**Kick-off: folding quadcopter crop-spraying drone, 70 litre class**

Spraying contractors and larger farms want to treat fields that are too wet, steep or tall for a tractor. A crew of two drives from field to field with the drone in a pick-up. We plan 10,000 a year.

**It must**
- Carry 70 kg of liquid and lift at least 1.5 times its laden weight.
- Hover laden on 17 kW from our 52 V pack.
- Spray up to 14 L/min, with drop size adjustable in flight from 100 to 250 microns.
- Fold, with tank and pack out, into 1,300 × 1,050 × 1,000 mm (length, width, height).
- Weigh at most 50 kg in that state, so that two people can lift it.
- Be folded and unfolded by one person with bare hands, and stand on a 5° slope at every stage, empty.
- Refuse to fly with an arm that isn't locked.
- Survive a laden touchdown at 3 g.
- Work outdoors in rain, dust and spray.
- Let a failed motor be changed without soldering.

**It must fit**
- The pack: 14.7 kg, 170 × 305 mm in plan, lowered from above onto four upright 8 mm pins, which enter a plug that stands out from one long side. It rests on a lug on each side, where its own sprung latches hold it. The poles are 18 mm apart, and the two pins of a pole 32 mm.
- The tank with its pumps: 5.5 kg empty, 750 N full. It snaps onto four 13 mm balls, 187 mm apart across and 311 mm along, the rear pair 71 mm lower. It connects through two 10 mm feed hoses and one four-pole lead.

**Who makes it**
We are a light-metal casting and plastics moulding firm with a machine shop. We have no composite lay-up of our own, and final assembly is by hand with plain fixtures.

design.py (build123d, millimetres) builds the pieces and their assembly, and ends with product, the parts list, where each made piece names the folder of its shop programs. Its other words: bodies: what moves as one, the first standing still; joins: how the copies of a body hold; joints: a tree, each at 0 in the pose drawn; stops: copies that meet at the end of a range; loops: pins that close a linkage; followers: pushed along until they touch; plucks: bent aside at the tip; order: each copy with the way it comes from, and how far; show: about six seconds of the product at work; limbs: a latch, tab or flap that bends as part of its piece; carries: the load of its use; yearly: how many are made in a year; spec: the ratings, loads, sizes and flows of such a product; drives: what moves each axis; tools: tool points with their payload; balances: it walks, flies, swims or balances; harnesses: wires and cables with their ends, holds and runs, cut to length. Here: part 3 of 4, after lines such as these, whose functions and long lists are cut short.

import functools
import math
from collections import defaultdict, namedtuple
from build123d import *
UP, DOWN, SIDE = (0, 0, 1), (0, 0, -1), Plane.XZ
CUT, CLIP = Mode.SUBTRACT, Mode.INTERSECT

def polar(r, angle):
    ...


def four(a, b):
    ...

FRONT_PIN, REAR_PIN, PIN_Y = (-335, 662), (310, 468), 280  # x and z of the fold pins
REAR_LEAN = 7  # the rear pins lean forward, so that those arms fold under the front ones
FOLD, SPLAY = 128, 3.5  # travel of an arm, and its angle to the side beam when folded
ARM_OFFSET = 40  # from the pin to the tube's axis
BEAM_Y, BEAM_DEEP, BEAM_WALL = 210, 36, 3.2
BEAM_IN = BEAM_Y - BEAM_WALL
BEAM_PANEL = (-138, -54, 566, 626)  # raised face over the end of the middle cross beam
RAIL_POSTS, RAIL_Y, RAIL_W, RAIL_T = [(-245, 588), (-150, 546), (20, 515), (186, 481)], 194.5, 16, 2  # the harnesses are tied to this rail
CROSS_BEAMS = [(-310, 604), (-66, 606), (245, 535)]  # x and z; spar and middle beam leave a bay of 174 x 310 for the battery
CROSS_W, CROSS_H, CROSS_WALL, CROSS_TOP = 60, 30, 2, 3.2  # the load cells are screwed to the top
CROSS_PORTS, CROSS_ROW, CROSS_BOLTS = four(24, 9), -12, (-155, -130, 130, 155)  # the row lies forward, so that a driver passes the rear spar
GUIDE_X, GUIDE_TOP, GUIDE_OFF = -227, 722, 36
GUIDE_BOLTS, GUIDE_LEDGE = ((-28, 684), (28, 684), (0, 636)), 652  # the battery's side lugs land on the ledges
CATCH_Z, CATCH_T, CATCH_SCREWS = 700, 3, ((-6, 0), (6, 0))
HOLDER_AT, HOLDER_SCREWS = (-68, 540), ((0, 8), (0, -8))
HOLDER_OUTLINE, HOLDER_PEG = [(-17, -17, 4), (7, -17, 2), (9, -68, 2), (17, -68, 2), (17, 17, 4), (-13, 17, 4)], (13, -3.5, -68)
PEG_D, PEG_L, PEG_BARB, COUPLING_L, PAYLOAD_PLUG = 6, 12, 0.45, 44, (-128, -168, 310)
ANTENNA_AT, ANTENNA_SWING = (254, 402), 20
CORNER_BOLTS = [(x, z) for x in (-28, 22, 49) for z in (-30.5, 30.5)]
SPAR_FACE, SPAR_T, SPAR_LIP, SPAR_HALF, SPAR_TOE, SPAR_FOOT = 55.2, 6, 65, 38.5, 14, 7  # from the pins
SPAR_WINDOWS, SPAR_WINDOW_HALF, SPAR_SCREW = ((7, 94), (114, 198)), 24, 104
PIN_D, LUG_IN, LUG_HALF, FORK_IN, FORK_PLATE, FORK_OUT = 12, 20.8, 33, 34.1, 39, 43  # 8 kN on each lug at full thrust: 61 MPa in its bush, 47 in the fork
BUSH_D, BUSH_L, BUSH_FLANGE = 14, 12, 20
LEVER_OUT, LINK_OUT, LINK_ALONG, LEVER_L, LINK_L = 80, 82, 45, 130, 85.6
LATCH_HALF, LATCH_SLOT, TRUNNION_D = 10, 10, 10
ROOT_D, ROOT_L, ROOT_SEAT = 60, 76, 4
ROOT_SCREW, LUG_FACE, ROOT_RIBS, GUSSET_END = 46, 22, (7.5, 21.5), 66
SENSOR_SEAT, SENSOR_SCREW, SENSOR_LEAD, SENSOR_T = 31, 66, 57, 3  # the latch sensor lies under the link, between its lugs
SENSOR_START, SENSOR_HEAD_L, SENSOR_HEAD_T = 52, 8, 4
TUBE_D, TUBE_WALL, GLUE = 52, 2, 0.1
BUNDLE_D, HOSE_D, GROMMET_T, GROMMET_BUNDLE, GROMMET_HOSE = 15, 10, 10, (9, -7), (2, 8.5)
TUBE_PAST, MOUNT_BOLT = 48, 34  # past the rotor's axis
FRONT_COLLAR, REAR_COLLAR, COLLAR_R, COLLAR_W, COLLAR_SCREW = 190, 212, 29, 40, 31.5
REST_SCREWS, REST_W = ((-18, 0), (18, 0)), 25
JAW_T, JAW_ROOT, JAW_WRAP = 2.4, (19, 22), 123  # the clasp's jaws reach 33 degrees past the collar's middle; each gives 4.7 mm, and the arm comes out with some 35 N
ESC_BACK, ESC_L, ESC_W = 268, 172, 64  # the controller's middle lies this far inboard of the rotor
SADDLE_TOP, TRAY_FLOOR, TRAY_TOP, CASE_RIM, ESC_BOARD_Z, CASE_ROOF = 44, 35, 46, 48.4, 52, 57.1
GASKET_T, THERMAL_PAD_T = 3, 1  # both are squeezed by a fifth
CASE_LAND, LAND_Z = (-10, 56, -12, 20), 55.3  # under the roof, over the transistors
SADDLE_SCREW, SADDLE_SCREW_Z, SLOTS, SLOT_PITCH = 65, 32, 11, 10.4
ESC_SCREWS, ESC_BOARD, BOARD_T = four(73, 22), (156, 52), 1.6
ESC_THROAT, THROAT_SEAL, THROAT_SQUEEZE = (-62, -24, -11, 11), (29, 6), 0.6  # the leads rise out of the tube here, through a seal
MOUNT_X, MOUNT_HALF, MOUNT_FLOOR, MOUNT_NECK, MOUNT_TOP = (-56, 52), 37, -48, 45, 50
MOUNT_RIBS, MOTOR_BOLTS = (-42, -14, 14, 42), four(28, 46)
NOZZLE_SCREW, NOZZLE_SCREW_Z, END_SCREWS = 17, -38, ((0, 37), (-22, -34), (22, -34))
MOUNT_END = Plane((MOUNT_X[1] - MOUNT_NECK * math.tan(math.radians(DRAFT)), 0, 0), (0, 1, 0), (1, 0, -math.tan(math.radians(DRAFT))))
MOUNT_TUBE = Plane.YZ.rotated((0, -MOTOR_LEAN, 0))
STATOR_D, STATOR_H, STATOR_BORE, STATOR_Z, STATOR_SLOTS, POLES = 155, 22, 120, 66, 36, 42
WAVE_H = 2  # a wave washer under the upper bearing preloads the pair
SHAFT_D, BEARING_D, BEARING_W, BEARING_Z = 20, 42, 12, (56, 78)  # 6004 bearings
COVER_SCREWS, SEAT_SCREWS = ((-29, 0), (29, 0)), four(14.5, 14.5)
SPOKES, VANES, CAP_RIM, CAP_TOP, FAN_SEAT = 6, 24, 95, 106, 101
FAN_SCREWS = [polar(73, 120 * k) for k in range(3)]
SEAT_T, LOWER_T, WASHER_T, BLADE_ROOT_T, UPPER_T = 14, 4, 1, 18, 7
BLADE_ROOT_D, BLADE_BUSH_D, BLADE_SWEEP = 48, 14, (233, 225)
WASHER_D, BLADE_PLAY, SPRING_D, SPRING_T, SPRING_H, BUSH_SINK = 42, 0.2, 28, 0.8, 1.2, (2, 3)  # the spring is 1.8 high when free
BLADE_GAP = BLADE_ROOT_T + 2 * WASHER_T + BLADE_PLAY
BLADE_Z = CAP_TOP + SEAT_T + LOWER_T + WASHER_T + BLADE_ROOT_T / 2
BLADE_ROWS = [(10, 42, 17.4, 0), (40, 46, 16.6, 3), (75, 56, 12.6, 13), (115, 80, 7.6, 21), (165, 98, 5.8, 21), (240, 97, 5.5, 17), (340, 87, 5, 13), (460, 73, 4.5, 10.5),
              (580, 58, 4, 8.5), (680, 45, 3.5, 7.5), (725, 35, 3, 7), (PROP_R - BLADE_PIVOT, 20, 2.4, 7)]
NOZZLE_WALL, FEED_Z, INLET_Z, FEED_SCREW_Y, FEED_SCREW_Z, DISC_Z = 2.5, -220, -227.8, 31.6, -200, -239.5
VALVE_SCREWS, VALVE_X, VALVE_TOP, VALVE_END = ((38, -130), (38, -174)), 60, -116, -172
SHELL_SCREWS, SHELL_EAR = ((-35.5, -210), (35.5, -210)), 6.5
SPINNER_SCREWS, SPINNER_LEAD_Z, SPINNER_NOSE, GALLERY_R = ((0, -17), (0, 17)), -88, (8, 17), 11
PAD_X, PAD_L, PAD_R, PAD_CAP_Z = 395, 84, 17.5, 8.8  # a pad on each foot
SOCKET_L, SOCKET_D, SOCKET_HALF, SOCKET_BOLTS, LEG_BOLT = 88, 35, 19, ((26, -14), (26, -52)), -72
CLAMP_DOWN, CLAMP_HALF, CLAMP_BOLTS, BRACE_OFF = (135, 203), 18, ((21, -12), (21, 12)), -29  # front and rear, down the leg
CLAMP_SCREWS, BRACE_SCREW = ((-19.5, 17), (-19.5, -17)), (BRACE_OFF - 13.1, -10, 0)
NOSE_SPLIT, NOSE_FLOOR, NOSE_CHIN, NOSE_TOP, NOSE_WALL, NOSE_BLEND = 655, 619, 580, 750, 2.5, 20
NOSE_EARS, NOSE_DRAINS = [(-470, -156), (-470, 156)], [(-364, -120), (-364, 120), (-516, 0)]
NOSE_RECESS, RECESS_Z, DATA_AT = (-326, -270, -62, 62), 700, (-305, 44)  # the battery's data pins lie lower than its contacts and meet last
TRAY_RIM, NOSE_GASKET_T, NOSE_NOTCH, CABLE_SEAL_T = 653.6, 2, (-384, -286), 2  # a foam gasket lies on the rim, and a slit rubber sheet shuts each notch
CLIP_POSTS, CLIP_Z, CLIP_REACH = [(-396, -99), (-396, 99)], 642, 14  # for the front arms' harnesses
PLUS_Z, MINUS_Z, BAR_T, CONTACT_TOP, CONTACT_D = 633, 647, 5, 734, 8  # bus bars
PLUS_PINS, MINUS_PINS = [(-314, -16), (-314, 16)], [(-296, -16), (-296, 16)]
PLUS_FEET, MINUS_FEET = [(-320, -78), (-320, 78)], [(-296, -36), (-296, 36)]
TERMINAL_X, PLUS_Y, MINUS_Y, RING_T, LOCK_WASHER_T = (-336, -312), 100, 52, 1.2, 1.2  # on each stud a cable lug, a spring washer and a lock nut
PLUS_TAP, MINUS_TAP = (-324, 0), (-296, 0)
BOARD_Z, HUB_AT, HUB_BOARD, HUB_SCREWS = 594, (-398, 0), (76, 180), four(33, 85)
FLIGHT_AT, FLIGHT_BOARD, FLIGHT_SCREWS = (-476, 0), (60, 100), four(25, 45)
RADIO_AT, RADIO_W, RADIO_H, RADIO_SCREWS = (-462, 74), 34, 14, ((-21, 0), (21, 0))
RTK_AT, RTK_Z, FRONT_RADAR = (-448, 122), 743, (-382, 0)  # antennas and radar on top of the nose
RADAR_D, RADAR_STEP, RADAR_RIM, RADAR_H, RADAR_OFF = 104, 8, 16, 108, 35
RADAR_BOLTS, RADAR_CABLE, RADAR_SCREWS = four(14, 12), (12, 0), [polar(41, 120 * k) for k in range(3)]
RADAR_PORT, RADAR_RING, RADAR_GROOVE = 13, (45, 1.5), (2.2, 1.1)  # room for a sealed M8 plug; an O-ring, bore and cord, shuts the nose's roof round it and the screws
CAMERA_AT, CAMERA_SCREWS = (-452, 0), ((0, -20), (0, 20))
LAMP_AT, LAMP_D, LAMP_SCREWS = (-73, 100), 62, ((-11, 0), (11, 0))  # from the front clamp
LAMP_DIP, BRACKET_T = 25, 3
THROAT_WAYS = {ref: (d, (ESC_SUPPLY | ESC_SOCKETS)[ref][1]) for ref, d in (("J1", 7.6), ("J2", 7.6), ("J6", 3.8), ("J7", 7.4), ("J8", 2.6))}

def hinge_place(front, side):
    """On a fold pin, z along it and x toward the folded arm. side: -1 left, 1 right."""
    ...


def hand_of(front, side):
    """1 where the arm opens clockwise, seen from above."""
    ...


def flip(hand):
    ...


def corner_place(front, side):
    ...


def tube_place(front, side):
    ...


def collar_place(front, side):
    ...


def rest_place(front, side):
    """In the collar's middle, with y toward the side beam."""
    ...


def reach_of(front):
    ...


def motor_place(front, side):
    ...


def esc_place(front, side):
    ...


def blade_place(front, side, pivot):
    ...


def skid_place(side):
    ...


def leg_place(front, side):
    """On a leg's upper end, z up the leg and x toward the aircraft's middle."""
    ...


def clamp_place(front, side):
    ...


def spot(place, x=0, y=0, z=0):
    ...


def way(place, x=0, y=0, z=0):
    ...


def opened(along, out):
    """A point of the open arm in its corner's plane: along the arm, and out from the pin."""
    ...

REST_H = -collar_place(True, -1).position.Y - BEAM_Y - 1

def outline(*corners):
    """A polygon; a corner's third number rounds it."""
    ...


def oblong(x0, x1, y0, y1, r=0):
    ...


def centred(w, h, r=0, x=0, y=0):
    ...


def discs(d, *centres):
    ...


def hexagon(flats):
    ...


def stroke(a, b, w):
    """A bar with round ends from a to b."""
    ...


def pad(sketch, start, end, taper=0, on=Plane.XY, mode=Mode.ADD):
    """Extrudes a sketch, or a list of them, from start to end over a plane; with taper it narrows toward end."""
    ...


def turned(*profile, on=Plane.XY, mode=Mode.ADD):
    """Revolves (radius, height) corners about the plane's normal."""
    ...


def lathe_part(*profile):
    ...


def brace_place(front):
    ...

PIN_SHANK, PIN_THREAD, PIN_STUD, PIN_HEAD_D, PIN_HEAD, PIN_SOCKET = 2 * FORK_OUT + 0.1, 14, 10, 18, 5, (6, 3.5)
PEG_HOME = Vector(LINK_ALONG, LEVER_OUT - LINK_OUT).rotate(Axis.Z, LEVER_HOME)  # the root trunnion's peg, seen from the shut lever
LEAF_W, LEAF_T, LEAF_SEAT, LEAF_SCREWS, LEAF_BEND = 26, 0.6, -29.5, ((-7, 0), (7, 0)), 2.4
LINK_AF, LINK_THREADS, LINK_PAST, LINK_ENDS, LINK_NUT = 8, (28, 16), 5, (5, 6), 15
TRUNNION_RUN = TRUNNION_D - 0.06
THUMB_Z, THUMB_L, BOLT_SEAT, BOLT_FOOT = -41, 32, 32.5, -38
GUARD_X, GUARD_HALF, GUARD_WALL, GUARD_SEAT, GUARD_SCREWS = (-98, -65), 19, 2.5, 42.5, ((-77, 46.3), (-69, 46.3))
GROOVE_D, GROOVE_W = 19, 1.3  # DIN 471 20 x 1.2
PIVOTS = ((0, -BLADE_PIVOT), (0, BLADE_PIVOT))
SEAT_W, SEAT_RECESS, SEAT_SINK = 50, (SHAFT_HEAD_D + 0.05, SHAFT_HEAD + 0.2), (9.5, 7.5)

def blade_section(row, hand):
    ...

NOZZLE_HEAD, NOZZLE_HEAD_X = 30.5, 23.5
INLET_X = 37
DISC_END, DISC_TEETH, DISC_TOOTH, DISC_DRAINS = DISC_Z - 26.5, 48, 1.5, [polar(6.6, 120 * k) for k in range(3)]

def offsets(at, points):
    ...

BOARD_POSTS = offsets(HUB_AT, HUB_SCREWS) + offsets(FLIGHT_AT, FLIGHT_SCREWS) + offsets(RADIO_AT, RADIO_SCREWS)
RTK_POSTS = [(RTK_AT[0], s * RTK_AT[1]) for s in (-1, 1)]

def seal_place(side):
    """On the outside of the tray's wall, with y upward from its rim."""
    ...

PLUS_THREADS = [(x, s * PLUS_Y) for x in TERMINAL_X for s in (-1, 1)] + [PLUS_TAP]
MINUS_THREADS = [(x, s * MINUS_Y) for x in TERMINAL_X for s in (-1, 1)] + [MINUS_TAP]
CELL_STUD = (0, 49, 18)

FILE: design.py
def make_load_cell():
    """A shear beam on two screws, tapped at its free end for a ball stud."""
    with BuildPart() as part:
        pad(outline((-20, 0), (20, 0), (20, 2), (60, 2), (60, 18), (-20, 18)), -14, 14, on=Plane.YZ)
        pad(discs(10, (32, 10)), -14, 14, on=Plane.YZ, mode=CUT)
        pad(discs(8, CELL_STUD[:2]), 2, 18, mode=CUT)
        pad(discs(5, (0, -12.5), (0, 12.5)), 0, 13, mode=CUT)
    return part.part


def make_ball_stud():
    """DIN 71803 C 13: the tank's four sockets snap on these."""
    with BuildPart() as part:
        turned((0, -14), (4, -14), (4, 0), (3.8, 0), (3.8, 12), (0, 12))
        pad(hexagon(11), 0, 5)
        with Locations((0, 0, 14)):
            Sphere(6.5)
    return part.part


def make_radio():
    with BuildPart() as part:
        pad(centred(RADIO_W, RADIO_W, 3), 0, RADIO_H)
        pad(stroke(*RADIO_SCREWS, 7), 0, BOARD_T)
        pad(discs(3.2, *RADIO_SCREWS), 0, BOARD_T, mode=CUT)
    return part.part


def make_data_connector():
    with BuildPart() as part:
        turned((0, -9), (5, -9), (5, 0), (8, 0), (8, 12), (6.5, 14), (0, 14))
        pad(discs(1.5, *four(2, 2)), 14, 17)
    return part.part


def make_drain_valve():
    return lathe_part((1.5, 1), (4.5, 1), (4.5, 0), (2.55, 0), (2.55, -4), (0.6, -9), (0, -9), (0, -8), (1.5, -4))


FUSE_L = 25


def make_tap_fuse():
    with BuildPart() as part:
        pad(oblong(-FUSE_L, 6, -6, 6, 2), 0, RING_T)
        pad(oblong(-FUSE_L, -9, -6, 6, 2), 0, 7)
        pad(discs(5.3), 0, RING_T, mode=CUT)
    return part.part


def make_latch_sensor():
    """Potted, and blind to the aluminium lugs beside it. Its head sees the link's steel nut 1.6 mm off, where it lies only with the lever home."""
    with BuildPart() as part:
        pad(oblong(SENSOR_START, SENSOR_SCREW + 4, -4.5, 4.5, 1), 0, SENSOR_T)
        pad(oblong(SENSOR_START, SENSOR_START + SENSOR_HEAD_L, -4.5, 4.5, 1), SENSOR_T, SENSOR_HEAD_T)
        pad(discs(6.2, (SENSOR_SCREW, 0)), SENSOR_T / 2, SENSOR_T, mode=CUT)
        pad(discs(3.2, (SENSOR_SCREW, 0)), 0, SENSOR_T, mode=CUT)
    return part.part


def make_payload_plug():
    return lathe_part((0, 0), (5, 0), (7, -14), (14, -20, 3), (14, -38, 3), (0, -38))


def make_hose_coupling():
    return lathe_part((PEG_D / 2, 0), (5, 0), (5, -10), (8, -14), (8, -30), (6, -32), (6, -COUPLING_L), (PEG_D / 2 + 0.6, -COUPLING_L), (PEG_D / 2 + 0.6, -PEG_L - 0.6), (PEG_D / 2, -PEG_L))


# ================================================================ transport straps
STRAP_W, TIE_W, WEB_T, WEB_PLAY, BUCKLE_Z, BUCKLE_SLOTS, SLIDER_Z = 50, 25, 1.2, 0.5, 672, (-41.4, 17.4), 562
BUCKLE_OFF = 6  # from the blades' edges, which the buckles pass


def strap_plane(tie=False):
    """Across the folded left arms, with x along y and y upward."""
    collar = collar_place(False, -1).position
    return Plane((collar.X, 0, collar.Z), (0, 1, 0), Vector(1, 0, 0).rotate(Axis.Y, -REAR_LEAN)) if tie else Plane((28, 0, 0), (0, 1, 0), Vector(1, 0, 0).rotate(Axis.Y, -3.6))


def hull(points):
    def chain(ordered):
        kept = []
        for x, y in ordered:
            while len(kept) > 1 and (kept[-1][0] - kept[-2][0]) * (y - kept[-2][1]) - (kept[-1][1] - kept[-2][1]) * (x - kept[-2][0]) <= 0:
                kept.pop()
            kept.append((x, y))
        return kept

    def thinned(run):
        """Drops the corners that hardly stand out."""
        a, b = Vector(run[0]), Vector(run[-1])
        off, k = max(((Vector(p) - a).cross((b - a).normalized()).length, k) for k, p in enumerate(run))
        return run[:1] if off < 0.1 else thinned(run[:k + 1]) + thinned(run[k:])

    return thinned(chain(sorted(points))) + thinned(chain(sorted(points, reverse=True)))


def stations(place, plane, width):
    """How far along a blade or tube both edges of a strap lie."""
    return [(edge - plane.to_local_coords(place.position).Z) / way(place, 1).dot(plane.z_dir) for edge in (-width / 2, width / 2)]


def blades_under(front, plane, width):
    """Points of a pair of blades under both edges of a strap."""
    foil = Solid.make_loft([blade_section(row, -hand_of(front, -1)).outer_wire() for row in BLADE_ROWS])
    cuts = [foil.moved(blade_place(front, -1, pivot)).intersect(Face.make_rect(3000, 3000, plane.offset(s * width / 2))) for pivot in PIVOTS for s in (-1, 1)]
    return [tuple(plane.to_local_coords(edge @ (k / 200)))[:2] for cut in cuts for edge in cut.edges() for k in range(201)]


@functools.cache
def strap_outline():
    """Round both pairs of blades and under the rear tube."""
    plane, tube = strap_plane(), tube_place(False, -1)
    under = [tuple(plane.to_local_coords(spot(tube, x, *polar(TUBE_D / 2, a))))[:2] for x in stations(tube, plane, STRAP_W) for a in range(0, 360, 15)]
    return hull(under + blades_under(True, plane, STRAP_W) + blades_under(False, plane, STRAP_W))


def buckle_planes():
    """In the strap's outer run, and in the inner one parallel to it: x down along them and z outward."""
    loop = strap_outline()
    a, b = next((Vector(p), Vector(q)) for p, q in zip(loop, loop[1:] + loop) if p[1] > BUCKLE_Z > q[1])
    out, at = (b - a).normalized().rotate(Axis.Z, -90), a + (b - a) * (a.Y - BUCKLE_Z) / (a.Y - b.Y)
    across, middle = max((at - Vector(p)).dot(out) for p in loop), BUCKLE_OFF
    return Plane(at + out * middle, b - a, out), Plane(at - out * (across + middle), b - a, -out)


def webbing(loop, width):
    wire = Wire.make_polygon(loop)
    pad(Face(wire.offset_2d(WEB_PLAY + WEB_T), [wire.offset_2d(WEB_PLAY)]), -width / 2, width / 2)


def make_strap(upper):
    outer, inner = buckle_planes()
    run = [tuple(inner.from_local_coords((x, 0, -WEB_PLAY - WEB_T / 2)))[:2] for x in (-80, 80)]
    start, sewn, far = (-51, -74, -400) if upper else (27, 46, 400)
    with BuildPart() as part:
        webbing(hull(strap_outline() + run), STRAP_W)
        pad(oblong(start, far, -40, 40), -250, 5, on=outer, mode=CLIP)
        for on in (outer, inner):  # the ends, sewn back round the buckles' bars
            pad(oblong(start, sewn, -STRAP_W / 2, STRAP_W / 2), -1.8, 1.8, on=on)
    return part.part


def make_buckle_socket():
    with BuildPart() as part:
        pad(oblong(-51, 0, -28.5, 28.5, 5), -5, 5)
        chamfer(part.faces().sort_by(Axis.Z)[-1].edges(), 1)
        pad([discs(30, (-22, -35), (-22, 35)), centred(4.6, STRAP_W + 1, 0, BUCKLE_SLOTS[0] - 2.3)], -5, 5, mode=CUT)
        pad([oblong(-38, 0, -24, 24), oblong(-34, -9, -30, 30)], -3.2, 3.2, mode=CUT)
    return part.part


def make_buckle_plug():
    with BuildPart() as part:
        pad(oblong(0.1, 27, -28.5, 28.5, 4), -5, 5)
        chamfer(part.faces().sort_by(Axis.Z)[-1].edges(), 1)
        pad([centred(4.6, STRAP_W + 1, 0, BUCKLE_SLOTS[1] + x) for x in (2.3, -7.3)], -5, 5, mode=CUT)
        prongs = [outline((1, s * 20.6), (1, s * 23.8), (-9, s * 23.8), (-9, s * 24.8), (-27, s * 23.8, 10), (-37, s * 17), (-37, s * 14), (-25, s * 20.6)) for s in (-1, 1)]
        pad([*prongs, oblong(-30, 1, -3.4, 3.4)], -3, 3)
    return part.part


def tie_neck():
    """Above the rear collar."""
    return collar_place(False, -1).position.Y, SLIDER_Z - collar_place(False, -1).position.Z


def make_blade_tie():
    """A noose round the rear blades; its tail, sewn back, hangs down to the clasp."""
    y, z = tie_neck()
    with BuildPart() as part:
        webbing(hull([(y, z + 14), *blades_under(False, strap_plane(True), TIE_W)]), TIE_W)
        pad([oblong(y - WEB_T, y + WEB_T, 76, z + 13.2), outline((y, 88), (y - 4, 78), (y - 4, 42, 3), (y + 4, 42, 3), (y + 4, 78))], -TIE_W / 2, TIE_W / 2)
    return part.part


def make_tie_slider():
    with BuildPart() as part:
        pad(centred(20, TIE_W + 6, 2), -3.5, 3.5, on=Plane.YZ)
        pad(centred(30, TIE_W), -WEB_T, WEB_T, on=Plane.YZ, mode=CUT)
        pad([centred(4.5, TIE_W, 0, x) for x in (-4.5, 4.5)], -4, 4, on=Plane.YZ, mode=CUT)
    return part.part


# ================================================================ standard parts
HEADS = {"ISO4762": {3: (5.5, 3), 4: (7, 4), 5: (8.5, 5), 6: (10, 6)}, "ISO7380": {3: (5.7, 1.65), 4: (7.6, 2.2), 5: (9.5, 2.75), 6: (10.5, 3.3), 8: (14, 4.4)},
         "TAPPING": {2.9: (5.5, 2.4), 3.5: (6.6, 2.9)}}
NUTS = {"ISO10511 M4": (4, 7, 3.2, 5), "ISO7040 M5": (5, 8, 4.7, 6.2), "ISO10511 M10x1": (10, 16, 8.4, 11.4), "ISO7040 M6": (6, 10, 5.2, 7), "ISO4035 M10x1": (10, 16, 5, 5),
        "DIN6334 M5": (5, 8, LINK_NUT, LINK_NUT)}


def screw_sizes(standard):
    kind, size = standard.split()
    return kind, *(float(v) for v in size.lstrip("M").split("x"))


def make_screw(standard):
    kind, d, length = screw_sizes(standard)
    head, high = HEADS[kind][d]
    tip = (0.1 * d, 0.8 * d) if kind == "TAPPING" else (0.38 * d, 0.12 * d)
    crown = [(head / 2, 0.9 * high), (0.45 * head, high)] if kind == "ISO4762" else [(head / 2, (0.15 if kind == "ISO7380" else 0.55) * high), (0.42 * head, 0.7 * high), (0.27 * head, high)]
    with BuildPart() as part:
        turned((0, -length), (tip[0], -length), (d / 2, tip[1] - length), (d / 2, 0), (head / 2, 0), *crown, (0, high))
        with BuildSketch(Plane.XY.offset(high)):
            if kind == "TAPPING":
                Rectangle(0.8 * d, 0.2 * d)
                Rectangle(0.2 * d, 0.8 * d)
            else:
                RegularPolygon((0.4 if kind == "ISO4762" else 0.31) * d, 6, major_radius=False)
        extrude(amount=-0.55 * high, mode=CUT)
    return part.part


def make_nut(standard):
    d, flats, body, high = NUTS[standard]
    with BuildPart() as part:
        with BuildSketch():
            RegularPolygon(flats / 2, 6, major_radius=False)
        extrude(amount=body)
        pad(discs(0.92 * flats), 0, high)
        pad(discs(d), 0, high, mode=CUT)
    return part.part


def ring(bore, outside, high):
    return lathe_part((bore / 2, 0), (outside / 2, 0), (outside / 2, high), (bore / 2, high))


def make_radar_ring():
    with BuildPart() as part:
        Torus(sum(RADAR_RING) / 2, RADAR_RING[1] / 2)
    return part.part


def make_disc_spring():
    """As fitted, with its rim down."""
    return lathe_part((7.1, SPRING_H - SPRING_T), (SPRING_D / 2, 0), (SPRING_D / 2, SPRING_T), (7.1, SPRING_H))


def make_wave_washer():
    wave, turns = (WAVE_H - 0.5) / 2, range(0, 360, 10)
    rims = [Edge.make_spline([(*polar(r, a), wave + polar(wave, 3 * a)[0]) for a in turns], periodic=True) for r in (17.5, 20.8)]
    with BuildPart() as part:
        extrude(Face.make_surface_from_curves(*rims), amount=0.5, dir=UP)
    return part.part


def make_cable_clip():
    r = BUNDLE_D / 2
    with BuildPart() as part:
        pad([discs(BUNDLE_D + 2.6, (CLIP_REACH, r + 1.3)), oblong(-6, CLIP_REACH - 1, 0, 2.6)], -5, 5, on=Plane.YZ)
        pad(discs(BUNDLE_D, (CLIP_REACH, r + 1.3)), -5, 5, on=Plane.YZ, mode=CUT)
        pad(discs(4), 0, 2.6, mode=CUT)
    return part.part

def make_hinge_bush():
    return lathe_part((PIN_D / 2, 1 - BUSH_L), (BUSH_D / 2, 1 - BUSH_L), (BUSH_D / 2, 0), (BUSH_FLANGE / 2, 0), (BUSH_FLANGE / 2, 1), (PIN_D / 2, 1))


def make_circlip():
    with BuildPart() as part:
        pad(discs(23.2, (0, 0.5)), 0, 1.2)
        pad(oblong(-5.8, 5.8, -13, -7, 1), 0, 1.2)
        pad(discs(GROOVE_D), 0, 1.2, mode=CUT)
        pad(oblong(-1.8, 1.8, -15, 0), 0, 1.2, mode=CUT)
        pad(discs(2, (-3.8, -10.9), (3.8, -10.9)), 0, 1.2, mode=CUT)
    return part.part


def make_lever_dowel():
    return lathe_part((0, 0), (2.4, 0), (3, 0.6), (3, 19.4), (2.4, 20), (0, 20))


def make_thumb_screw():
    return lathe_part((0, -THUMB_L), (2, -THUMB_L), (2, 0), (4, 0), (4, 10), (6.5, 11, 1), (6.5, 17, 2), (0, 17))


def make_wing_screw():
    with BuildPart() as part:
        turned((0, -8), (2, -8), (2, 0), (4.5, 0), (3.5, 34), (0, 34))
        pad(discs(26, (0, 43)), -2.5, 2.5, on=Plane.YZ)
    return part.part


# ================================================================ the aircraft, copy by copy and step by step
PLACES, BODIES = defaultdict(list), defaultdict(list, frame=[])
JOINS, JOINTS, STOPS, LOOPS, DRIVES, LIMBS, FOLLOWERS, CATCHES = ([] for _ in range(8))
ARMS = {"front left": (True, -1), "front right": (True, 1), "rear left": (False, -1), "rear right": (False, 1)}
NAMED = {}  # copies that the wiring and the joints refer to
# Every machine screw that has no lock nut goes in with thread lock; only the main ones are named so
SCREW_KINDS = {"Cap": "ISO4762", "Button": "ISO7380", "Tapping": "TAPPING"}


def standard_of(name):
    return f"{SCREW_KINDS[name.split()[0]]} {name.split()[2]}"


def seat(place, at, out):
    """Where a screw or nut bears, and the way that its head points."""
    return place * Plane(at, z_dir=out).location


class Bench:
    """One sub-assembly: puts copies on a body and notes the order."""

    def __init__(self, name, body):
        self.name, self.body, self.steps = name, body, []

    def new(self, piece, place, body=None):
        PLACES[piece].append(place)
        BODIES[body or self.body].append(copy := f"{piece}-{len(PLACES[piece])}")
        return copy

    def step(self, copies, source=None, travel=0):
        self.steps.append({"put": list(copies), **({"from": list(source), "travel": travel} if source else {})})

    def put(self, piece, place, source=None, travel=60, body=None, **joins):
        """source: the way it comes from, in its own coordinates. joins: glue=copy and the like."""
        copy = self.new(piece, place, body)
        self.step([copy], source and way(place, *source), travel)
        JOINS.extend([copy, other, kind] for kind, other in joins.items())
        return copy

    def fasten(self, piece, place, points, out, travel=None):
        copies = [self.new(piece, seat(place, p, out)) for p in points]
        self.step(copies, way(place, *out), travel or screw_sizes(standard_of(piece))[2] + 2)
        return copies

    def take(self, bench, source=None, travel=0):
        self.steps.append({"group": bench.name, "steps": bench.steps})
        self.step(["@" + bench.name], source, travel)


def hinge(name, on, place, **more):
    JOINTS.append({"name": name, "type": "hinge", "on": on, "moves": name, "at": list(place.position), "axis": list(way(place, z=1)), **more})


def at_height(points, z):
    return [(x, y, z) for x, y in points]


def at_depth(points, y):
    return [(x, y, z) for x, z in points]


STRAPS_OFF, TIE_OFF, STRAP_OFF = {}, 200, 330
ARMS_OPEN = {f"{arm} arm": FOLD for arm in ARMS}
BLADES_OPEN = {f"{arm} blade {k}": 90 for arm in ARMS for k in (1, 2)}


def build_motor(arm):
    at, rotor = motor_place(*ARMS[arm]), f"{arm} rotor"
    bell = Bench(f"{arm} bell", rotor)
    cap = bell.put("Bell cap", at)
    shaft = bell.put("Motor shaft", at, UP, press=cap)
    motor = Bench(f"{arm} motor", f"{arm} arm")
    base = motor.put("Stator base", at)
    # Each bearing is pressed by its own ring: the lower into the base, the upper onto the shaft. The lower inner ring is backed from below as the bell goes in.
    # The upper outer ring slides in wet with retaining compound, which sets under the wave washer's preload.
    for z, bench in zip(BEARING_Z, (motor, bell)):
        outer, inner = motor.new("Bearing outer ring", at * Pos(0, 0, z)), bell.new("Bearing inner ring", at * Pos(0, 0, z))
        bench.step([outer, inner], way(at, z=-1), 45)
        JOINS.extend([[inner, shaft, "press"], [outer, base, "press" if bench is motor else "glue"]])
    rim = bell.put("Rotor ring", at, DOWN, glue=cap)
    magnets = bell.put("Rotor magnets", at * Pos(0, 0, STATOR_Z), DOWN, glue=rim)
    motor.put("Bearing spacer", at * Pos(0, 0, BEARING_Z[0] + BEARING_W), UP, 30, rotor)
    motor.put("Wave washer", at * Pos(0, 0, BEARING_Z[1] - WAVE_H), UP, 30)
    stack, windings, NAMED[arm, "sockets"] = (motor.new(piece, at * Pos(0, 0, STATOR_Z)) for piece in ("Stator stack", "Stator windings", "Motor sockets"))
    motor.step([stack, windings, NAMED[arm, "sockets"]], way(at, z=1), 50)
    JOINS.append([stack, base, "glue"])
    motor.take(bell, way(at, z=1), 60)
    motor.put("Circlip", at * Pos(0, 0, BEARING_Z[0] - 1.25), DOWN, 15, rotor)
    motor.put("Bearing cover", at * Pos(0, 0, MOUNT_TOP - 1.5), DOWN)
    motor.fasten("Button screw M3x8", at, at_height(COVER_SCREWS, MOUNT_TOP - 1.5), DOWN)
    motor.body = rotor
    motor.put("Fan ring", at, UP)
    motor.fasten("Button screw M3x10", at, at_height(FAN_SCREWS, CAP_TOP), UP)
    motor.put("Propeller seat", at * Pos(0, 0, CAP_TOP), UP)
    motor.fasten("Cap screw M5x16 with thread lock", at, at_height(SEAT_SCREWS, CAP_TOP + SEAT_T - SEAT_SINK[1]), UP)
    hinge(rotor, f"{arm} arm", at, after={**ARMS_OPEN, **BLADES_OPEN})
    # 65 KV is 0.147 N m an ampere; 2,200 rpm under the propeller at 52 V.
    DRIVES.append({"joint": rotor, "by": [stack, magnets], "rated": 24, "peak": 42, "speed": 2200 * 6, "brake": False})
    return motor


def fit_propeller(arm, bench):
    at, rotor = motor_place(*ARMS[arm]), f"{arm} rotor"
    bench.body, z = rotor, CAP_TOP + SEAT_T + LOWER_T
    bench.put("Lower blade clamp", at * Pos(0, 0, z - LOWER_T), UP)
    hand, top = hand_of(*ARMS[arm]), z + BLADE_GAP
    for k, sweep in zip((2, 1)[::hand], BLADE_SWEEP):  # the blade whose edge lies under the other goes on first
        name, pivot = f"{arm} blade {k}", PIVOTS[k - 1]
        bench.put("Blade bush", at * Pos(*pivot, z - LOWER_T - BUSH_SINK[0]), UP)
        bench.put("Friction washer", at * Pos(*pivot, z), UP, 25)
        copy = bench.put("CW blade" if hand > 0 else "CCW blade", blade_place(*ARMS[arm], pivot), UP, 25, name)
        washer = bench.put("Friction washer", at * Pos(*pivot, z + WASHER_T + BLADE_ROOT_T), UP, 25)
        bench.put("Disc spring", at * Pos(*pivot, top - BLADE_PLAY), UP, 25)
        hinge(name, rotor, at * Pos(*pivot, BLADE_Z) * flip(3 - 2 * k), range=[0, sweep], holds_by=[washer, copy], after=ARMS_OPEN)
    bench.put("Upper blade clamp", at * Pos(0, 0, top), UP)
    bench.fasten("Button screw M8x45 with thread lock", at, at_height(PIVOTS, top + UPPER_T), UP)
    bench.body = f"{arm} arm"


def build_controller(arm):
    at, bench = esc_place(*ARMS[arm]), Bench(f"{arm} controller", f"{arm} arm")
    case = bench.put("Controller case", at)
    bench.put("Thermal pad", at * Pos(0, 0, LAND_Z - THERMAL_PAD_T), DOWN, glue=case)
    NAMED[arm, "board"] = bench.put("Controller board", at * Pos(0, 0, ESC_BOARD_Z), DOWN)
    NAMED[arm, "grommet"] = bench.put("Lead grommet", at * Plane.YZ.offset(ESC_L / 2 - 4).location, (0, -1, 0), glue=case)
    bench.put("Controller gasket", at * Pos(0, 0, TRAY_TOP), DOWN)
    NAMED[arm, "tray"] = bench.put("Controller tray", at, DOWN)
    bench.fasten("Cap screw M3x25", at, at_height(ESC_SCREWS, TRAY_FLOOR), DOWN)
    NAMED[arm, "seal"] = bench.put(f"{arm.split()[0].title()} throat seal", at * Pos(0, 0, THROAT_SEAL[0]), DOWN, 20, press=NAMED[arm, "tray"])
    return bench


def build_nozzle(arm):
    at, bench, disc = motor_place(*ARMS[arm]), Bench(f"{arm} nozzle", f"{arm} arm"), f"{arm} spray disc"
    bench.put("Feed ring", at)
    motor, shaft = bench.new("Spinner motor", at * Pos(0, 0, FEED_Z)), bench.new("Spinner shaft", at * Pos(0, 0, FEED_Z), disc)
    bench.step([motor, shaft], way(at, z=1), 80)
    bench.fasten("Button screw M3x8", at, at_height(SPINNER_SCREWS, FEED_Z - 2.5), DOWN)
    bench.put("Spray disc", at, DOWN, 30, disc)
    bench.put("Button screw M3x8", seat(at, (0, 0, DISC_END), DOWN), UP, 10, disc)
    NAMED[arm, "elbow"] = bench.put("Inlet elbow", at * Pos(INLET_X, 0, INLET_Z), (1, 0, 0))
    for s, piece in ((-1, "Left nozzle shell"), (1, "Right nozzle shell")):
        bench.put(piece, at, (0, s, 0))
        bench.fasten("Tapping screw 3.5x9.5", at, [(0, s * FEED_SCREW_Y, FEED_SCREW_Z)], (0, s, 0))
    bench.fasten("Tapping screw 2.9x13", at, at_depth(SHELL_SCREWS, -SHELL_EAR), (0, -1, 0))
    NAMED[arm, "valve"] = bench.put("Drip valve", at, (0, -1, 0))
    bench.fasten("Button screw M4x12", at, at_depth(VALVE_SCREWS, 3.5), (0, 1, 0))
    hinge(disc, f"{arm} arm", at)
    DRIVES.append({"joint": disc, "by": [motor, shaft], "rated": 0.06, "peak": 0.15, "speed": 15000 * 6, "brake": False})
    NAMED[arm, "spinner"] = motor
    return bench


def latch_points():
    """The link's ends and the lever's pivot, with the arm folded."""
    a = Vector(LINK_ALONG, -LINK_OUT).rotate(Axis.Z, -SPLAY)
    c = Vector(opened(0, LEVER_OUT))
    span = (c - a).length
    angle = math.degrees(math.acos((LINK_L**2 + span**2 - LEVER_L**2) / (2 * LINK_L * span)))
    return a, a + (c - a).normalized().rotate(Axis.Z, angle) * LINK_L, c


def sensor_place(front, side):
    return corner_place(front, side) * Rot(0, 0, -SPLAY) * SIDE.offset(ARM_OFFSET + SENSOR_SEAT).location


def build_arm(arm):
    front, side = ARMS[arm]
    hand, at, motor, esc, collar = hand_of(front, side), tube_place(front, side), motor_place(front, side), esc_place(front, side), collar_place(front, side)
    bench, corner = Bench(f"{arm} arm", f"{arm} arm"), corner_place(front, side)
    root = NAMED[arm, "root"] = bench.put("Rear arm root" if not front else "Left front arm root" if side < 0 else "Right front arm root", at * flip(hand))
    for s in (-1, 1):
        bench.put("Hinge bush", corner * flip(s) * Pos(0, 0, LUG_HALF), UP, 15, press=root)
    tube = NAMED[arm, "tube"] = bench.put("Front arm tube" if front else "Rear arm tube", at, (1, 0, 0), 90, glue=root)
    NAMED[arm, "sensor"] = bench.put("Latch sensor", sensor_place(front, side), UP, 20)
    bench.fasten("Button screw M3x6", sensor_place(front, side), [(SENSOR_SCREW, 0, SENSOR_T / 2)], UP)
    for s in (-1, 1):
        bench.fasten("Tapping screw 3.5x9.5", at, [(ROOT_SCREW, 0, s * ROOT_D / 2)], (0, 0, s))
    bench.put("Guard sleeve", at * Pos(reach_of(front), 0, 0), (1, 0, 0), 250, glue=tube)
    NAMED[arm, "mount"] = bench.put("Motor mount", motor, tuple(MOUNT_TUBE.z_dir), 130, glue=tube)
    bench.fasten("Cap screw M6x80 with thread lock", motor, [(MOUNT_BOLT, 0, BOLT_SEAT)], UP)
    bench.take(build_controller(arm), way(at, z=1), 40)
    NAMED[arm, "grip"] = bench.put("Root grommet", at * flip(hand) * Plane.YZ.offset(ROOT_SEAT).location, DOWN, 35, press=tube)
    bench.put("Saddle", esc, DOWN, 90)
    for s in (-1, 1):
        bench.fasten("Tapping screw 3.5x13", esc, [(x, s * ESC_W / 2, SADDLE_SCREW_Z) for x in (-SADDLE_SCREW, SADDLE_SCREW)], (0, s, 0))
    halves = {s: bench.put("Collar half", collar * Rot(0, 0, 90 - 90 * hand) * flip(s), UP, clamp=tube) for s in (-1, 1)}
    for s in (-1, 1):
        bench.fasten("Tapping screw 2.9x13", collar * Rot(0, 0, 90 - 90 * hand) * flip(s), [(0, -COLLAR_SCREW, 4)], UP)
        jaw, clasp, (y, z) = f"{arm} {'upper' if s > 0 else 'lower'} jaw", rest_place(front, side), (JAW_ROOT[0], s * hand * JAW_ROOT[1])
        LIMBS.append({"name": jaw, "of": NAMED[arm, "rest"], "box": [[-REST_W, -30, min(0, 4 * z)], [REST_W, y, max(0, 4 * z)]], "at": list(spot(clasp, 0, y, z)), "axis": list(way(clasp, -z)), "range": [0, 9]})
        FOLLOWERS.append({"joint": jaw, "between": [jaw, halves[s]], "toward": -1})
    bench.take(build_motor(arm), way(motor, z=1), 30)
    bench.fasten("Cap screw M6x16 with thread lock", motor, at_height(MOTOR_BOLTS, MOUNT_NECK), DOWN)
    bench.put("Lead guard", motor, DOWN, 9)
    for s in (-1, 1):
        bench.fasten("Tapping screw 2.9x9.5", motor, at_depth(GUARD_SCREWS, s * (GUARD_HALF + GUARD_WALL + 0.08)), (0, s, 0))
    end = motor * MOUNT_END.location
    NAMED[arm, "end cap"] = bench.put("End cap", end, UP)
    bench.fasten("Button screw M4x8", end, at_height(END_SCREWS[:3 if front else 2], 2.5), UP)
    if not front:
        bench.fasten("Wing screw", end, at_height(END_SCREWS[2:], 2.5), UP, 30)
        bench.take(build_nozzle(arm), way(motor, z=-1), 40)
        for s in (-1, 1):
            bench.fasten("Tapping screw 3.5x13", motor, [(x, s * 34.9, NOZZLE_SCREW_Z) for x in (-NOZZLE_SCREW, NOZZLE_SCREW)], (0, s, 0))
        bench.fasten("Thumb screw", motor, [(-NOZZLE_HEAD_X - THUMB_L, 0, THUMB_Z)], (-1, 0, 0), THUMB_L)
    fit_propeller(arm, bench)
    hinge(f"{arm} arm", "frame", corner * flip(-1), range=[0, FOLD], **({} if front else {"after": {f"front {arm.split()[1]} arm": FOLD}}))
    STOPS.append({"joint": f"{arm} arm", "at": FOLD, "between": [root, NAMED[arm, "corner"]]})
    STOPS.append({"joint": f"{arm} arm", "at": 0, "between": [halves[1], NAMED[arm, "rest"]]})
    return bench


def hang_arm(arm, line):
    (a, b, c), corner, upright, hand = latch_points(), corner_place(*ARMS[arm]), hinge_place(*ARMS[arm]), hand_of(*ARMS[arm])
    line.take(build_arm(arm), way(corner, y=-1), 200)
    line.put("Hinge pin", upright * Pos(0, 0, FORK_OUT), UP, 110, press=NAMED[arm, "corner"])
    line.fasten("Lock nut M10", upright, [(0, 0, FORK_OUT - PIN_SHANK)], DOWN, 16)
    link, lever = (corner * Plane(p, b - p, UP).location for p in (a, c))
    peg = line.put("Root trunnion", link * flip(hand), UP, 25, f"{arm} link")
    rod = Bench(f"{arm} link", f"{arm} link")
    rod.put("Latch link", link * Plane.YZ.location)
    rod.put("Link nut", link * Plane.YZ.offset(TRUNNION_RUN / 2).location, DOWN, 30)
    line.take(rod, way(link, 1), 20)
    bench = Bench(f"{arm} lever", f"{arm} lever")
    handle = bench.put("Latch lever", lever)
    back = lever * Plane((PEG_HOME.X, LEAF_SEAT - LEAF_T, 0), (-hand, 0, 0), (0, 1, 0)).location
    CATCHES.append([bench.put("Safety catch", back, DOWN, 45), peg])
    bench.fasten("Button screw M3x6", back, at_height(LEAF_SCREWS, 0), DOWN)
    bench.put("Lever trunnion", link * Pos(LINK_L, 0, 0), UP, 25, f"{arm} link")
    line.take(bench, way(link, 1), 60)
    line.put("Lever dowel", lever * Pos(0, 0, -LATCH_HALF), (0, 0, hand), 21, f"{arm} lever", press=handle)
    hinge(f"{arm} lever", "frame", lever)
    hinge(f"{arm} link", f"{arm} arm", link)
    LOOPS.append({"between": [f"{arm} link", f"{arm} lever"], "at": list(spot(corner, *b)), "axis": list(way(corner, z=1))})


def build_radar(at, key):
    bench = Bench(key, "frame")
    base = NAMED[key, "base"] = bench.put("Radar base", at)
    NAMED[key] = bench.put("Radar module", at, UP)
    bench.fasten("Button screw M3x8", at, at_height(RADAR_SCREWS, RADAR_STEP), DOWN)
    bench.put("Radome", at, UP, 100, weld=base)
    return bench


REAR_RADAR = clamp_place(False, -1) * Plane((RADAR_OFF, -CLAMP_HALF, 0), (1, 0, 0), (0, -1, 0)).location
TOP_RADAR = Pos(*FRONT_RADAR, NOSE_TOP) * Rot(0, 0, 180)


def lamp_place(side):
    return clamp_place(True, side) * Pos(LAMP_AT[0], -side * CLAMP_HALF, LAMP_AT[1]) * Rot(0, LAMP_DIP, 0) * Rot(-90 * side, 0, 0)


def build_skid(side):
    at, bench = skid_place(side), Bench("left skid" if side < 0 else "right skid", "frame")
    skid = NAMED["skid", side] = bench.put("Skid", at)
    for x in (-PAD_X, PAD_X):
        bench.put("Foot pad", at * Pos(x, 0, 0), DOWN, snap=skid)
        bench.put("Pad cap", at * Pos(x, 0, 0), UP, 20)
        bench.fasten("Tapping screw 3.5x9.5", at, [(x, 0, 17.5)], UP)
    for front in (True, False):
        leg, clamp, out = leg_place(front, side), clamp_place(front, side), side if front else -side
        bench.put("Leg socket", leg, UP, 100)
        bench.fasten("Button screw M5x45", leg, [(0, out * SOCKET_HALF, LEG_BOLT)], (0, out, 0))
        bench.fasten("Lock nut M5", leg, [(0, -out * SOCKET_HALF, LEG_BOLT)], (0, -out, 0), 10)
        for s in (-1, 1):
            bench.put("Brace clamp", clamp * flip(s), (0, -1, 0), clamp=skid)
        for s in (-1, 1):
            bench.fasten("Tapping screw 3.5x19", clamp * flip(s), at_depth(CLAMP_SCREWS[:1], -10), (0, -1, 0))
        if front:
            lamp = Bench(f"{bench.name} lamp", "frame")
            lamp.put("Lamp bracket", clamp * SIDE.offset(side * (CLAMP_HALF + BRACKET_T / 2) - BRACKET_T / 2).location)
            NAMED["lamp", side] = lamp.put("Lamp", lamp_place(side), UP)
            lamp.fasten("Button screw M4x8", lamp_place(side), at_height(LAMP_SCREWS, -BRACKET_T), DOWN)
            bench.take(lamp, way(clamp, y=-side), 60)
        elif side < 0:
            bench.take(build_radar(REAR_RADAR, "rear radar"), way(REAR_RADAR, z=1), 30)
        bench.fasten("Cap screw M4x45", clamp, at_depth(CLAMP_BOLTS, -side * (CLAMP_HALF + BRACKET_T * front)), (0, -side, 0))
        if front or side > 0:
            bench.fasten("Lock nut M4", clamp, at_depth(CLAMP_BOLTS, side * CLAMP_HALF), (0, side, 0), 12)
    return bench


def cell_place(beam, side):
    x, z = CROSS_BEAMS[beam]
    return Pos(x + CROSS_ROW, side * (CROSS_BOLTS[2] + CROSS_BOLTS[3]) / 2, z + CROSS_H / 2) * Rot(0, 0, 90 + 90 * side)


def holder_place(side):
    return Pos(HOLDER_AT[0], side * BEAM_Y, HOLDER_AT[1]) * Rot(0, 0, 90 + 90 * side)


def antenna_place(side):
    return Pos(ANTENNA_AT[0], side * BEAM_Y, ANTENNA_AT[1]) * Rot(0, 90 + ANTENNA_SWING, 0) * Rot(-90 * side, 0, 0)


def build_frame(line):
    NAMED["beam", -1] = line.put("Left side beam", Location())
    for x, z in CROSS_BEAMS:
        line.put("Cross beam", Pos(x, 0, z), (0, 1, 0))
    for front in (True, False):
        line.put("Spar", hinge_place(front, 0), (0, 1 if front else -1, 0))
    NAMED["beam", 1] = line.put("Right side beam", Location(), (0, 1, 0))
    for side in (-1, 1):
        out = (0, side, 0)
        line.fasten("Button screw M5x16 with thread lock", Location(), [(x + u, side * (BEAM_Y + 2 * (BEAM_PANEL[0] < x + u < BEAM_PANEL[1])), z + v) for x, z in CROSS_BEAMS for u, v in CROSS_PORTS], out)
        at, guide = Pos(GUIDE_X, side * (BEAM_IN - GUIDE_OFF), 0) * Rot(0, 0, 90 + 90 * side), Bench(f"battery guide {side + 2}", "frame")
        NAMED["guide", side] = guide.put("Battery guide", at)
        guide.put("Battery catch", at * Pos(0, 0, CATCH_Z) * SIDE.location, UP)
        guide.fasten("Button screw M3x6", at, at_depth(offsets((0, CATCH_Z), CATCH_SCREWS), 2.5), (0, 1, 0))
        line.take(guide, (0, -side, 0), 50)
        line.fasten("Button screw M5x50", at, at_depth(GUIDE_BOLTS, -GUIDE_OFF - BEAM_WALL), (0, -1, 0))
        line.fasten("Lock nut M5", at, at_depth(GUIDE_BOLTS, 2.5), (0, 1, 0), 20)
        NAMED["holder", side] = line.put("Hose holder", holder_place(side), (0, -1, 0))
        line.fasten("Tapping screw 3.5x9.5", holder_place(side), at_depth(HOLDER_SCREWS, BEAM_WALL), (0, 1, 0), 70)
        NAMED["rail", side] = line.put("Tie rail", SIDE.offset(-side * (RAIL_Y - RAIL_T / 2) - RAIL_T / 2).location, (0, 0, side))
        line.fasten("Button screw M4x8", Location(), at_depth(RAIL_POSTS, side * (RAIL_Y - RAIL_T)), (0, -side, 0), 70)
        NAMED["coupling", side] = line.put("Hose coupling", holder_place(side) * Pos(*HOLDER_PEG), DOWN, 18, snap=NAMED["holder", side])
        for beam in (1, 2):
            NAMED["cell", beam, side] = line.put("Load cell", cell_place(beam, side), UP, 5)
            line.fasten("Cap screw M5x12", cell_place(beam, side), [(0, y, -CROSS_TOP) for y in (-12.5, 12.5)], DOWN, 45)
            line.fasten("Ball stud", cell_place(beam, side), [CELL_STUD], UP, 16)
    for arm, (front, side) in ARMS.items():
        corner, rest = corner_place(front, side), rest_place(front, side)
        NAMED[arm, "corner"] = line.put("Hinge corner", corner, (0, -1, 0))
        line.fasten("Cap screw M6x16 with thread lock", corner, at_depth(CORNER_BOLTS[:2], PIN_Y - BEAM_IN), (0, 1, 0), 130)
        seats = [(x, PIN_Y - BEAM_IN + SPAR_FOOT + (x + 3 - SPAR_TOE) * math.tan(math.radians(0.6)), z) for x, z in CORNER_BOLTS[2:]]
        line.fasten("Cap screw M6x25 with thread lock", corner, seats, (0, 1, 0), 130)
        NAMED[arm, "rest"] = line.put("Arm rest", rest, (0, -1, 0))
        line.fasten("Button screw M4x12", rest, at_depth(REST_SCREWS, REST_H - 3.25), (0, -1, 0))
        if not front:
            NAMED["antenna", side] = line.put("Link antenna", antenna_place(side), UP, 10)
    for side in (-1, 1):
        line.take(build_skid(side), way(skid_place(side), y=side), 150)
        for front in (True, False):
            out = side if front else -side
            line.fasten("Cap screw M6x50", leg_place(front, side), at_depth(SOCKET_BOLTS, out * SOCKET_HALF), (0, out, 0))
            if side < 0:
                line.put("Front brace" if front else "Rear brace", brace_place(front), tuple(way(skid_place(side), y=1)))
            for s in (-1, 1):
                line.fasten("Tapping screw 3.5x9.5", clamp_place(front, side) * flip(s), [BRACE_SCREW], (-1, 0, 0))


def build_nose(line):
    here, floor = Location(), NOSE_FLOOR + NOSE_WALL
    tray = line.put("Nose tray", here, UP, 100)
    for at in at_height(NOSE_DRAINS, NOSE_CHIN + NOSE_WALL):
        line.put("Drain valve", Pos(*at), UP, 15, press=tray)
    bolts = [(CROSS_BEAMS[0][0] + CROSS_ROW, y) for y in CROSS_BOLTS]
    line.fasten("Cap screw M5x16", here, at_height(bolts, floor), UP)
    line.fasten("Lock nut M5", here, at_height(bolts, NOSE_FLOOR - CROSS_TOP), DOWN, 45)
    line.put("Pilot camera", Pos(*CAMERA_AT, NOSE_CHIN), DOWN, 10)
    line.fasten("Button screw M3x8", here, at_height(offsets(CAMERA_AT, CAMERA_SCREWS), NOSE_CHIN + NOSE_WALL), UP)
    line.put("Hub board", Pos(*HUB_AT, BOARD_Z), UP)
    line.put("Flight board", Pos(*FLIGHT_AT, BOARD_Z), UP)
    line.put("Radio", Pos(*RADIO_AT, BOARD_Z), UP)
    line.fasten("Tapping screw 2.9x9.5", here, at_height(BOARD_POSTS, BOARD_Z + BOARD_T), UP)
    for side, (x, y) in zip((-1, 1), CLIP_POSTS):
        NAMED["clip", side] = line.put("Cable clip", Pos(x, y, CLIP_Z) * Rot(0, 0, 90 + 90 * side), UP)
    line.fasten("Tapping screw 3.5x13", here, at_height(CLIP_POSTS, CLIP_Z + 2.6), UP)
    line.put("Payload plug", Pos(*PAYLOAD_PLUG), DOWN, body="payload plug")
    JOINTS.append({"name": "payload plug", "type": "ball", "on": "frame", "moves": "payload plug", "at": list(PAYLOAD_PLUG), "axis": list(UP), "range": [-10, 10], "slack": True})
    for pole, z, pins, feet, threads in (("Plus", PLUS_Z, PLUS_PINS, PLUS_FEET, PLUS_THREADS), ("Minus", MINUS_Z, MINUS_PINS, MINUS_FEET, MINUS_THREADS)):
        bench = Bench(f"{pole} pole".lower(), "frame")
        bench.put(f"{pole} bus bar", Pos(0, 0, z))
        bench.fasten(f"{pole} contact", here, at_height(pins, z + BAR_T), UP, 15)
        bench.fasten("Lock nut M6", here, at_height(pins, z), DOWN, 10)
        NAMED[pole] = bench.fasten("Button screw M5x16 with thread lock", here, at_height(threads, z), DOWN)
        line.take(bench, UP, 100)
        line.fasten("Tapping screw 3.5x13", here, at_height(feet, z + BAR_T), UP)
    NAMED["fuse"] = line.put("Tap fuse", Pos(*PLUS_TAP, PLUS_Z + BAR_T), UP)


def close_nose(line):
    here, bench = Location(), Bench("nose cover", "frame")
    for threads, z in ((PLUS_THREADS, PLUS_Z), (MINUS_THREADS, MINUS_Z)):
        line.fasten("Spring washer", here, at_height(threads, z + BAR_T + RING_T), UP, 15)
        line.fasten("Lock nut M5", here, at_height(threads, z + BAR_T + RING_T + LOCK_WASHER_T), UP, 15)
    for side, piece in ((-1, "Left cable seal"), (1, "Right cable seal")):
        line.put(piece, seal_place(side), (0, 0, -side), 2, glue="Nose tray-1")
    line.put("Nose gasket", Pos(0, 0, TRAY_RIM), UP, glue="Nose tray-1")
    cover = bench.put("Nose cover", here)
    bench.put("Contact seal", Pos(0, 0, RECESS_Z), UP, glue=cover)
    bench.fasten("RTK antenna", here, at_height(RTK_POSTS, RTK_Z), UP, 15)
    bench.fasten("Data connector", here, [(*DATA_AT, RECESS_Z)], UP, 15)
    bench.fasten("Antenna nut", here, [*at_height(RTK_POSTS, RTK_Z - NOSE_WALL), (*DATA_AT, RECESS_Z - NOSE_WALL)], DOWN, 10)
    radar = build_radar(TOP_RADAR, "front radar")
    radar.put("Radar O-ring", TOP_RADAR * Pos(0, 0, RADAR_GROOVE[1] / 2), DOWN, 10)
    bench.take(radar, UP, 20)
    bench.fasten("Button screw M4x12", TOP_RADAR, at_height(RADAR_BOLTS, -NOSE_WALL), DOWN)
    line.take(bench, UP, 120)
    line.fasten("Tapping screw 3.5x13", here, at_height(NOSE_EARS, NOSE_SPLIT + 3), UP)
    line.fasten("Tapping screw 2.9x16", hinge_place(True, 0), [(SPAR_FACE + SPAR_T, s * SPAR_SCREW, 0) for s in (-1, 1)], (1, 0, 0), 40)


def strap_up(line, side):
    word, turn = "left" if side < 0 else "right", Rot(0, 90 + 90 * side, 0)
    tie, strap = strap_plane(True).location * turn, strap_plane().location * turn
    buckles = [strap * plane.location for plane in buckle_planes()]
    for name, on, parts, away, travel in (
            (f"{word} blade tie", f"rear {word} arm", [("Blade tie", tie), ("Tie slider", tie * Pos(*tie_neck()))], way(motor_place(False, side), -1), TIE_OFF),
            (f"{word} upper strap", "frame", [("Upper strap", strap), *[("Buckle socket", at) for at in buckles]], way(buckles[0], -1), STRAP_OFF),
            (f"{word} lower strap", "frame", [("Lower strap", strap), *[("Buckle plug", at) for at in buckles]], way(buckles[0], 1), STRAP_OFF)):
        line.step([line.new(piece, place, name) for piece, place in parts], away, travel)
        JOINTS.append({"name": name, "type": "slide", "on": on, "moves": name, "at": list(parts[1][1].position), "axis": list(away), "range": [0, travel], "loose": True})
        STRAPS_OFF[name] = travel


LINE = Bench("aircraft", "frame")
build_frame(LINE)
build_nose(LINE)
for arm_name in reversed(ARMS):
    hang_arm(arm_name, LINE)
close_nose(LINE)
strap_up(LINE, -1)
strap_up(LINE, 1)


# ================================================================ wiring; inside the frame and the tubes
# 52 V, 330 A in laden hover: battery (it switches, precharges and fuses its own output), contacts, bus bars.
#   82 A an arm: Arm harness to the controller board, whose bridge drives the motor through the phase leads at 115 A; no encoder and no brake.
#     Full thrust, 170 A an arm, lasts seconds: ten of them warm the wires by 7 K. Each controller reads its arm's latch sensor, and stays off until that is made.
#   3 A fuse on the rear controllers: Nozzle harness to the spinner motor (2.3 A, its own driver) and the valve (0.08 A, low-side switch).
#   15 A fuse on the plus bar: Hub supply. On the hub board, 10 A: Payload harness to the tank's pumps; 0.5 A: the flight board's own 5 V; 2 A: five converters of 12 V, 1 A.
# 12 V: one converter for each lamp, each radar, and the radio with the camera, whose video it takes by Ethernet. The load cells have a current-limited 5 V of their own.
# CAN 1 links the flight board to the controllers, CAN 2 to hub, battery, radars and payload. There is no stop button: the flight board drops RUN, and the bridges open. Before take-off it raises RUN only once all four latches are reported shut.
HARNESSES, TIES_X, BULLET_AMPS, BULLET_MM2 = [], (-215, -125, -25, 65, 160), 150, 25  # bullet plugs with 7 mm solder cups part motor and controller from the arm
# Free lengths in mm, run by run and hold by hold.
LENGTHS = {
    "Arm, front left": [54, 61, 80, 338, 405, 67, 67, 105],
    "Arm, front right": [54, 61, 80, 338, 405, 67, 67, 105],
    "Arm, rear left": [34, 85, 170, 180, 99, 105, 95, 100, 345, 475, 67, 67, 105],
    "Arm, rear right": [34, 85, 170, 180, 99, 105, 95, 100, 345, 475, 67, 67, 105],
    **{f"Latch sensor, {arm}": [reach_of(front) - 322] for arm, (front, _) in ARMS.items()},
    **{f"Phase {phase}, {arm}": [length] for arm in ARMS for phase, length in zip("UVW", (115, 114, 115))},
    "Nozzle, rear left": [445, 160, 100],
    "Nozzle, rear right": [445, 160, 100],
    "Feed hose, rear left": [295, 100, 390, 1045],
    "Feed hose, rear right": [360, 99, 380, 1045],
    "Nozzle hose, rear left": [40],
    "Nozzle hose, rear right": [40],
    "Side loom, left": [115, 320, 205, 100, 105, 95, 100, 175, 235, 192, 215, 345, 135],
    "Side loom, right": [115, 165, 205, 100, 105, 95, 104, 170, 235, 192, 215],
    "Hub supply": [37, 105],
    "Board link": [65],
    "Camera": [140],
    "Radio link": [75],
    "Battery data": [200],
    "Front radar": [205],
    "RTK antenna 1": [185],
    "RTK antenna 2": [185],
    "Payload": [405, 100, 255],
}


def end(copy, by, at, out, **more):
    return {"on": copy, "by": by, "at": list(at), "out": list(out), **more}


def plug(board, ref, **more):
    return {"board": board, "ref": ref, **more}

def hold(at, along, tie=None, **more):
    return {"at": list(at), "along": list(along), **({"tie": tie} if tie else {}), **more}


def cable(kind, d, start, finish, *cores, **more):
    return {"kind": kind, "d": d, "from": start, "to": finish, **({"cores": [[net, str(a), str(b), *rest] for net, a, b, *rest in cores]} if cores else {}), **more}


def cores(nets, amps, first=1):
    return [(net, first + k, 1 + k, colour, amps) for k, (net, colour) in enumerate(zip(nets, ("brown", "white", "blue", "black")))]


def harness(name, after, ends, holds, runs, sleeved=None, **more):
    """runs: names of ends and holds, with the points that lead from one to the next. sleeved: the run that is covered against chafing."""
    lengths = iter(LENGTHS.get(name, ()))
    runs = [[x for stop in run[:-1] for x in ((stop, next(lengths, 0)) if isinstance(stop, str) else (list(stop),))] + [run[-1]] for run in runs]
    runs = [{"via": run, "cover": "sleeve"} if k == sleeved else run for k, run in enumerate(runs)]
    HARNESSES.append({"name": name, "after": after, "ends": ends, "holds": holds, "runs": runs, **more})


def lug(pole, at, out, **more):
    threads, z = (PLUS_THREADS, PLUS_Z) if pole == "Plus" else (MINUS_THREADS, MINUS_Z)
    return end(NAMED[pole][threads.index(at)], "ring M5", (*at, z + BAR_T), out, row=UP, **more)


def rail_ties(side, stations, y, above, **more):
    ties = {}
    for k in stations:
        (x0, z0), (x1, z1) = next(pair for pair in zip(RAIL_POSTS, RAIL_POSTS[1:]) if pair[1][0] > TIES_X[k])
        slope, x = (z1 - z0) / (x1 - x0), TIES_X[k] + above
        ties[f"tie {k}"] = hold((x, side * y, z0 + slope * (x - x0) + above), (1, 0, slope), NAMED["rail", side], **more)
    return ties


def throat_way(arm, ref):
    """Up through a hole of the throat's seal."""
    z, thick = THROAT_SEAL
    return [spot(esc_place(*ARMS[arm]), *THROAT_WAYS[ref][1], height) for height in (z - 5, z + thick / 2)]
